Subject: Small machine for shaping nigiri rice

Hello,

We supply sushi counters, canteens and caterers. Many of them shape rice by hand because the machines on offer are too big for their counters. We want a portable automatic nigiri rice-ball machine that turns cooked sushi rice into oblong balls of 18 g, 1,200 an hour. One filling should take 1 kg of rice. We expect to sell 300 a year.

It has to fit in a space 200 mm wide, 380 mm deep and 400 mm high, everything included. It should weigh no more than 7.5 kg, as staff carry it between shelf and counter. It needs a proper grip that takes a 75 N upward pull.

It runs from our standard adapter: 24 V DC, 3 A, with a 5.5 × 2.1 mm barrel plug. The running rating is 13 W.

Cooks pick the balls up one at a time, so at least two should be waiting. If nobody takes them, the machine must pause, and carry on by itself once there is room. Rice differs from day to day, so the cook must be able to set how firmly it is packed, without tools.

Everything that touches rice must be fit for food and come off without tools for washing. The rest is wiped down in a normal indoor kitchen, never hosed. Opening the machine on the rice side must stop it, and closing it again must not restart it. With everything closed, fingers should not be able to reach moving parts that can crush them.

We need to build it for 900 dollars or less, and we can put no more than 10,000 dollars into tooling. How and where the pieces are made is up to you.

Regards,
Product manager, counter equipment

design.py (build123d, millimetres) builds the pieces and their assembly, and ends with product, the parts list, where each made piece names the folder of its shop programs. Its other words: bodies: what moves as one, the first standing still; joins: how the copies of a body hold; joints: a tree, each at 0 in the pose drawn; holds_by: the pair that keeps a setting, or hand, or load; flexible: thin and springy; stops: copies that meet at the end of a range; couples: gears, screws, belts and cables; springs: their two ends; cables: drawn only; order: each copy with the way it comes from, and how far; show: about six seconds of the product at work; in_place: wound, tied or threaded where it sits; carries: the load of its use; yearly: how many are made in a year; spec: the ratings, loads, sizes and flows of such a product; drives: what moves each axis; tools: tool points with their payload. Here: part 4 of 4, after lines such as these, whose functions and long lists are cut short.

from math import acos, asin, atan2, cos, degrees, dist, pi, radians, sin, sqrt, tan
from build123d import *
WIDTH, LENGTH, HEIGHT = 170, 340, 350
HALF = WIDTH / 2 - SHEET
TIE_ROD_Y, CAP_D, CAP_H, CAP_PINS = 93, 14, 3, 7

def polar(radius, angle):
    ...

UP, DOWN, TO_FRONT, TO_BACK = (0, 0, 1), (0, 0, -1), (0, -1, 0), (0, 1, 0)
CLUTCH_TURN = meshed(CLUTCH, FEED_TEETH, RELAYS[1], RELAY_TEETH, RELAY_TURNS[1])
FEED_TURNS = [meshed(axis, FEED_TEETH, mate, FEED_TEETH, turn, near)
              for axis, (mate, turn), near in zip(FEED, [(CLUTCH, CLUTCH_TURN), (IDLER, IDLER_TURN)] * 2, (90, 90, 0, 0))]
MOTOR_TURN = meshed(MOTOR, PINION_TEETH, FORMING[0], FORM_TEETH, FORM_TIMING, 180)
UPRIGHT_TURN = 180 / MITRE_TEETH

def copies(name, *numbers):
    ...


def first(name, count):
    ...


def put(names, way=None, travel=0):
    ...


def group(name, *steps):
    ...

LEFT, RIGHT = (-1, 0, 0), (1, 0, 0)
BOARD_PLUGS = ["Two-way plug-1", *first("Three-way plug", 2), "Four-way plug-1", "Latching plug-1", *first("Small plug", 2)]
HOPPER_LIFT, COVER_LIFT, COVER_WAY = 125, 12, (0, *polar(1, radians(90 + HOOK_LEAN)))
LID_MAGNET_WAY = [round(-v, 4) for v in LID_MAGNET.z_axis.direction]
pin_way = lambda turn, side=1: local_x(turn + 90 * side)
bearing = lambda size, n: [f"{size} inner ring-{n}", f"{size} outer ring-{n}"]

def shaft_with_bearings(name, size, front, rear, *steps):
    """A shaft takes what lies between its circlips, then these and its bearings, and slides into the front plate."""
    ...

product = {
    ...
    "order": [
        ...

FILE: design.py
        put("@spindle", UP, 45), put(bearing("Small", 12), DOWN, 10), put("Small circlip-12", DOWN, 10),
        put("Inlet-1", TO_BACK, 20), {"put": ["Inlet nut-1"], "path": [[0, -14, 0], [0, 0, 30]]},
        group("drive",
              put("Front bearing plate-1"), put(first("Spacer", 4), TO_BACK, 15),
              group("bulkhead", put("Bulkhead-1"), put(first("Clinch nut M4", 2), LEFT, 10), put(copies("Clinch nut M4", 3, 4), RIGHT, 10),
                    put("Sensor window-1", TO_BACK, 10), put("Table sensor-1", TO_BACK, 15), put("Sensor nut-1", TO_BACK, 35)),
              {"put": ["@bulkhead"], "path": [[0, -45, 0]]}, put(first("Post", 2) + first("Bulkhead screw", 2), TO_FRONT, 35),
              group("switch post", put("Switch post-1"), put("Cover switch-1", TO_FRONT, 25)), put("@switch post", TO_FRONT, 30),
              {"put": ["Spacer tie-1"], "in_place": "tied"},
              *[step for n in (1, 2, 3, 4) for step in shaft_with_bearings(f"feed shaft {n}", "Small", n, n + 5, put(f"Feed shaft-{n}"))],
              *[step for n in (2, 1) for step in shaft_with_bearings(
                  f"forming shaft {n}", "Large", n, n + 2, put(f"Forming shaft-{n}"), put(f"Forming gear-{n}", TO_BACK, 45), put(f"Spring pin 3x18-{n + 4}", UP, 40))],
              group("pinion", put("Pinion-1"), put(bearing("Nose", 1), TO_FRONT, 10), put(bearing("Tail", 1), TO_BACK, 15)), put("@pinion", TO_BACK, 70),
              *shaft_with_bearings("clutch shaft", "Small", 5, 10, put("Clutch shaft-1"), put("Feed gear-5", TO_FRONT, 35), put("Spring pin 3x18-7", pin_way(CLUTCH_TURN), 30)),
              group("rear plate", put("Rear bearing plate-1"), put(["Idler stud-1", "Cable bush-1"] + copies("Pin 3x12", 3, 4, 5, 6), TO_BACK, 15),
                    put(first("Relay stud", 2) + ["Screw M5x10-7"], TO_FRONT, 15), put(copies("Screw M5x10", 5, 6), TO_BACK, 50),
                    put("Relay gear-1", TO_FRONT, 15), put("Relay gear-2", TO_FRONT, 15), put(copies("Small circlip", 15, 16), TO_FRONT, 10)),
              put("@rear plate", TO_BACK, 115),
              group("switch bracket", put("Switch bracket-1"), put(copies("Clinch nut M3", 5, 6), LEFT, 25)), put("@switch bracket", TO_BACK, 100),
              put(first("Screw M5x10", 4) + ["Screw M4x8-9"], TO_BACK, 100),
              put("Mitre gear-1", TO_BACK, 100), put("Set screw M4x4-1", LEFT, 60),
              put("Index disc-1", TO_BACK, 100), put("Set screw M4x4-3", LEFT, 12), {"put": ["Roller sensor-1"], "path": [[6, 0, 0], [0, 100, 0]]}, put(first("Screw M3x8", 2), TO_BACK, 100),
              put("Small circlip-13", TO_BACK, 100), put("Spring seat-1", TO_BACK, 100), put("Pin 3x12-1", pin_way(CLUTCH_TURN), 45), put("Clutch spring-1", TO_BACK, 100),
              put("Clutch cup-1", TO_BACK, 100),
              group("upper clutch gear", put("Loose gear-2"), put("Lining-1", TO_FRONT, 5), put("Lining-2", TO_BACK, 5)), put("@upper clutch gear", TO_BACK, 80),
              put("Loose gear-4", TO_BACK, 80), put(copies("Feed gear", 3, 4), TO_BACK, 80),
              # from here on, pins go in with a hand press whose anvil backs the hub or the shaft, so the bearings take none of the force
              *[put(f"Spring pin 3x18-{n}", pin_way(FEED_TURNS[n - 1]), 40) for n in (3, 4)],
              put("Clutch flange-1", TO_BACK, 75), put("Spring pin 3x24-1", pin_way(CLUTCH_TURN), 50), put("Idler sleeve-1", TO_BACK, 75),
              group("lower clutch gear", put("Loose gear-1"), put("Lining-3", TO_FRONT, 5), put("Lining-4", TO_BACK, 5)), put("@lower clutch gear", TO_BACK, 65),
              put("Loose gear-3", TO_BACK, 65), put("Small circlip-14", TO_BACK, 65),
              put(first("Feed gear", 2), TO_BACK, 75), *[put(f"Spring pin 3x18-{n}", pin_way(FEED_TURNS[n - 1], side), 60) for n, side in ((1, -1), (2, 1))],
              put("Pin 3x12-2", pin_way(CLUTCH_TURN), 45),
              group("ringed cup", put("Clutch cup-2"), put("Index ring-1", TO_BACK, 10)), put("@ringed cup", TO_BACK, 60),
              put("Clutch spring-2", TO_BACK, 50), put("Hardness knob-1", TO_BACK, 40), put("Knob circlip-1", UP, 45),
              put(first("Small seal", 4) + first("Large seal", 2), TO_FRONT, 85),
              *[put(f"Pin 3x14-{n}", pin_way(FEED_TURNS[n - 1], side), 14) for n, side in ((1, 1), (2, -1), (3, 1), (4, 1))], put(first("Pin 3x18", 8), DOWN, 100)),
        put("@drive", UP, 60), put(first("Leg screw", 2), DOWN, 45), put(copies("Screw M3x6", 7, 8), TO_FRONT, 170),
        put("Switch plate-1", RIGHT, 15), put(copies("Screw M3x6", 5, 6), RIGHT, 20),
        group("roof", put("Roof-1"), put(copies("Clinch nut M4", 5, 6), TO_FRONT, 120)), put("@roof", UP, 10), put(first("Screw M4x8", 4), UP, 30),
        group("back", put("Rear frame-1"), put(copies("Clinch nut M4", 7, 8, 9, 10), TO_FRONT, 10), put("Back wall-1", TO_BACK, 10), put(copies("Screw M4x8", 5, 6), TO_BACK, 10),
              put("Handle-1", TO_BACK, 10), put(first("Handle screw", 2), TO_FRONT, 20)),
        {"put": ["@back"], "path": [[0, 0.05, 0], [0, 0, 23], [0, 60, 0]]}, put(copies("Screw M4x10", 5, 6, 7, 8), TO_BACK, 70),
        group("right wall", put("Right wall-1"), put("Lid switch-1", LEFT, 10)),
        {"put": ["@right wall"], "path": [[0, 0, 18], [20, 0, 0]]}, {"put": ["Left wall-1"], "path": [[0, 0, 18], [-20, 0, 0]]},
        put(copies("Flange screw", 2, 3) + copies("Wall screw", 2, 3), RIGHT, 20), put(copies("Flange screw", 5, 6) + copies("Wall screw", 5, 6), LEFT, 20),
        put(["Cross rod-1", "Tie rod-1"], UP, 120), put(["Wall screw-1", "Rod cap-1"], RIGHT, 20), put(["Wall screw-4", "Rod cap-2"], LEFT, 20),
        # switch, board, belt and motor are changed with the housing standing; the board comes out after the motor, the belt after the deck
        put(["Power switch-1", "Switch rocker-1"], RIGHT, 35),
        group("board", put("Board-1"), put(BOARD_PLUGS, UP, 15), put(first("Standoff", 4), DOWN, 10), put(first("Screw M3x5", 4), UP, 20)),
        {"put": ["@board"], "path": [[0, 0, 19], [-3, 4, 0], [0, 0, 5], [0, 125, 0]]}, put(copies("Screw M3x5", 5, 6, 7, 8), DOWN, 25),
        group("upright", put("Upright shaft-1"), put("Large circlip-5", UP, 20), put(bearing("Large", 5), DOWN, 65), put("Bearing block-1", DOWN, 65),
              put(bearing("Large", 6), DOWN, 35), put("Large circlip-6", DOWN, 35), put("Mitre gear-2", UP, 20), put("Large pulley-1", DOWN, 15),
              put(["Set screw M4x6-1", "Set screw M4x4-2"], (*polar(-1, radians(UPRIGHT_TURN)), 0), 30)),
        {"put": ["@upright"], "path": [[0, 17, 0], [0, 0, 22], [0, 115, 0]]}, put(first("Block screw", 2), TO_BACK, 140),
        # the endless belt is looped round the large pulley before the block is screwed on; with the spindle slid back it drops over the small one's flange
        {"put": ["Table belt-1"], "in_place": "wound"},
        group("motor", put(["Gearmotor-1", "Motor shaft-1"]), put("Pin 3x14-5", pin_way(MOTOR_TURN), 30), put("Motor mount-1", TO_FRONT, 30), put(first("Motor screw", 4), TO_FRONT, 35),
              {"put": ["Motor tie-1"], "in_place": "tied"}),
        put("@motor", TO_BACK, 150), put(copies("Screw M4x10", 9, 10, 11, 12), TO_BACK, 135),
        group("deck", put("Deck-1"), put("Collar-1", UP, 10)),

        {"put": ["@deck"], "path": [[0, 0, 28], [0, -175, 0]]}, put(copies("Screw M4x10", 3, 4), DOWN, 30), put("Flange screw-1", RIGHT, 20), put("Flange screw-4", LEFT, 20),
        put(first("Foot", 4), DOWN, 25), put(first("Foot screw", 4), DOWN, 35),
        put("Back cover-1", TO_BACK, 60), put(copies("Screw M4x8", 7, 8), TO_BACK, 65), put("Knob cap-1", TO_BACK, 60),
        {"put": ["Deck seal-1"], "in_place": "poured"}, {"put": ["Table hub-1"], "path": [[0, 0, 8], [0, -120, 0]]},
        {"put": ["Turntable-1"], "path": [[0, 0, 8], [0, -170, 0]]},
        put("Rear roller plate-1", TO_FRONT, 170), put(first("Rice guide", 2), TO_FRONT, 170),
        group("right roller", put("Right forming roller-1"), put("Roller plug-1", TO_FRONT, 10)), put("@right roller", TO_FRONT, 170),
        group("left roller", put("Left forming roller-1"), put("Roller plug-2", TO_FRONT, 10)), put("@left roller", TO_FRONT, 170),
        put(first("Feed roller", 4), TO_FRONT, 170), put("Front roller plate-1", TO_FRONT, 120), put(first("Thumb nut", 2), TO_FRONT, 110),
        group("front cover", put("Front cover-1"), put(["Pane-1"] + first("Cover hook", 2), TO_BACK, 40), put(first("Cover catch", 2), TO_BACK, 40),
              put(first("Magnet", 2), TO_BACK, 15)),
        {"put": ["@front cover"], "path": [[COVER_LIFT * v for v in COVER_WAY], [0, -110, 0]]},
        group("hopper", put("Hopper floor-1"), put("Hopper right-1", RIGHT, 40), put("Hopper left-1", LEFT, 40), put("Hopper front-1", TO_FRONT, 10)),
        put("@hopper", UP, HOPPER_LIFT),
        group("lid", put("Lid-1"), put("Lid strip-1", DOWN, 10),
              group("magnet", put("Magnet cap-1"), put("Magnet-3", LID_MAGNET_WAY, 15)), put("@magnet", DOWN, 25)),
        put("@lid", UP, 30),
        *[{"put": [name], "path": [[0, 0, 3], [0, -200, 0]]} for name in copies("Rice ball", 1, 3, 2)],
    ],
    "show": [{"move": {"right forming": 60}, "seconds": 3, "steady": True}, {"move": {"right forming": 120}, "seconds": 3, "steady": True},
             {"move": {"right forming": 180}, "seconds": 3, "steady": True}],
    "carries": [{"on": ["Hopper floor-1"], "newtons": 10}],
    # the width is taken over the rod caps
    "spec": {"size": [2 * (HALF + CAP_H), LENGTH, HEIGHT], "grams": 6000, "volts": 24, "watts": 13,
             "loads": [{"on": "Handle-1", "newtons": 75, "way": list(UP)}, {"joint": "right forming", "newton_metres": 5}]},
}
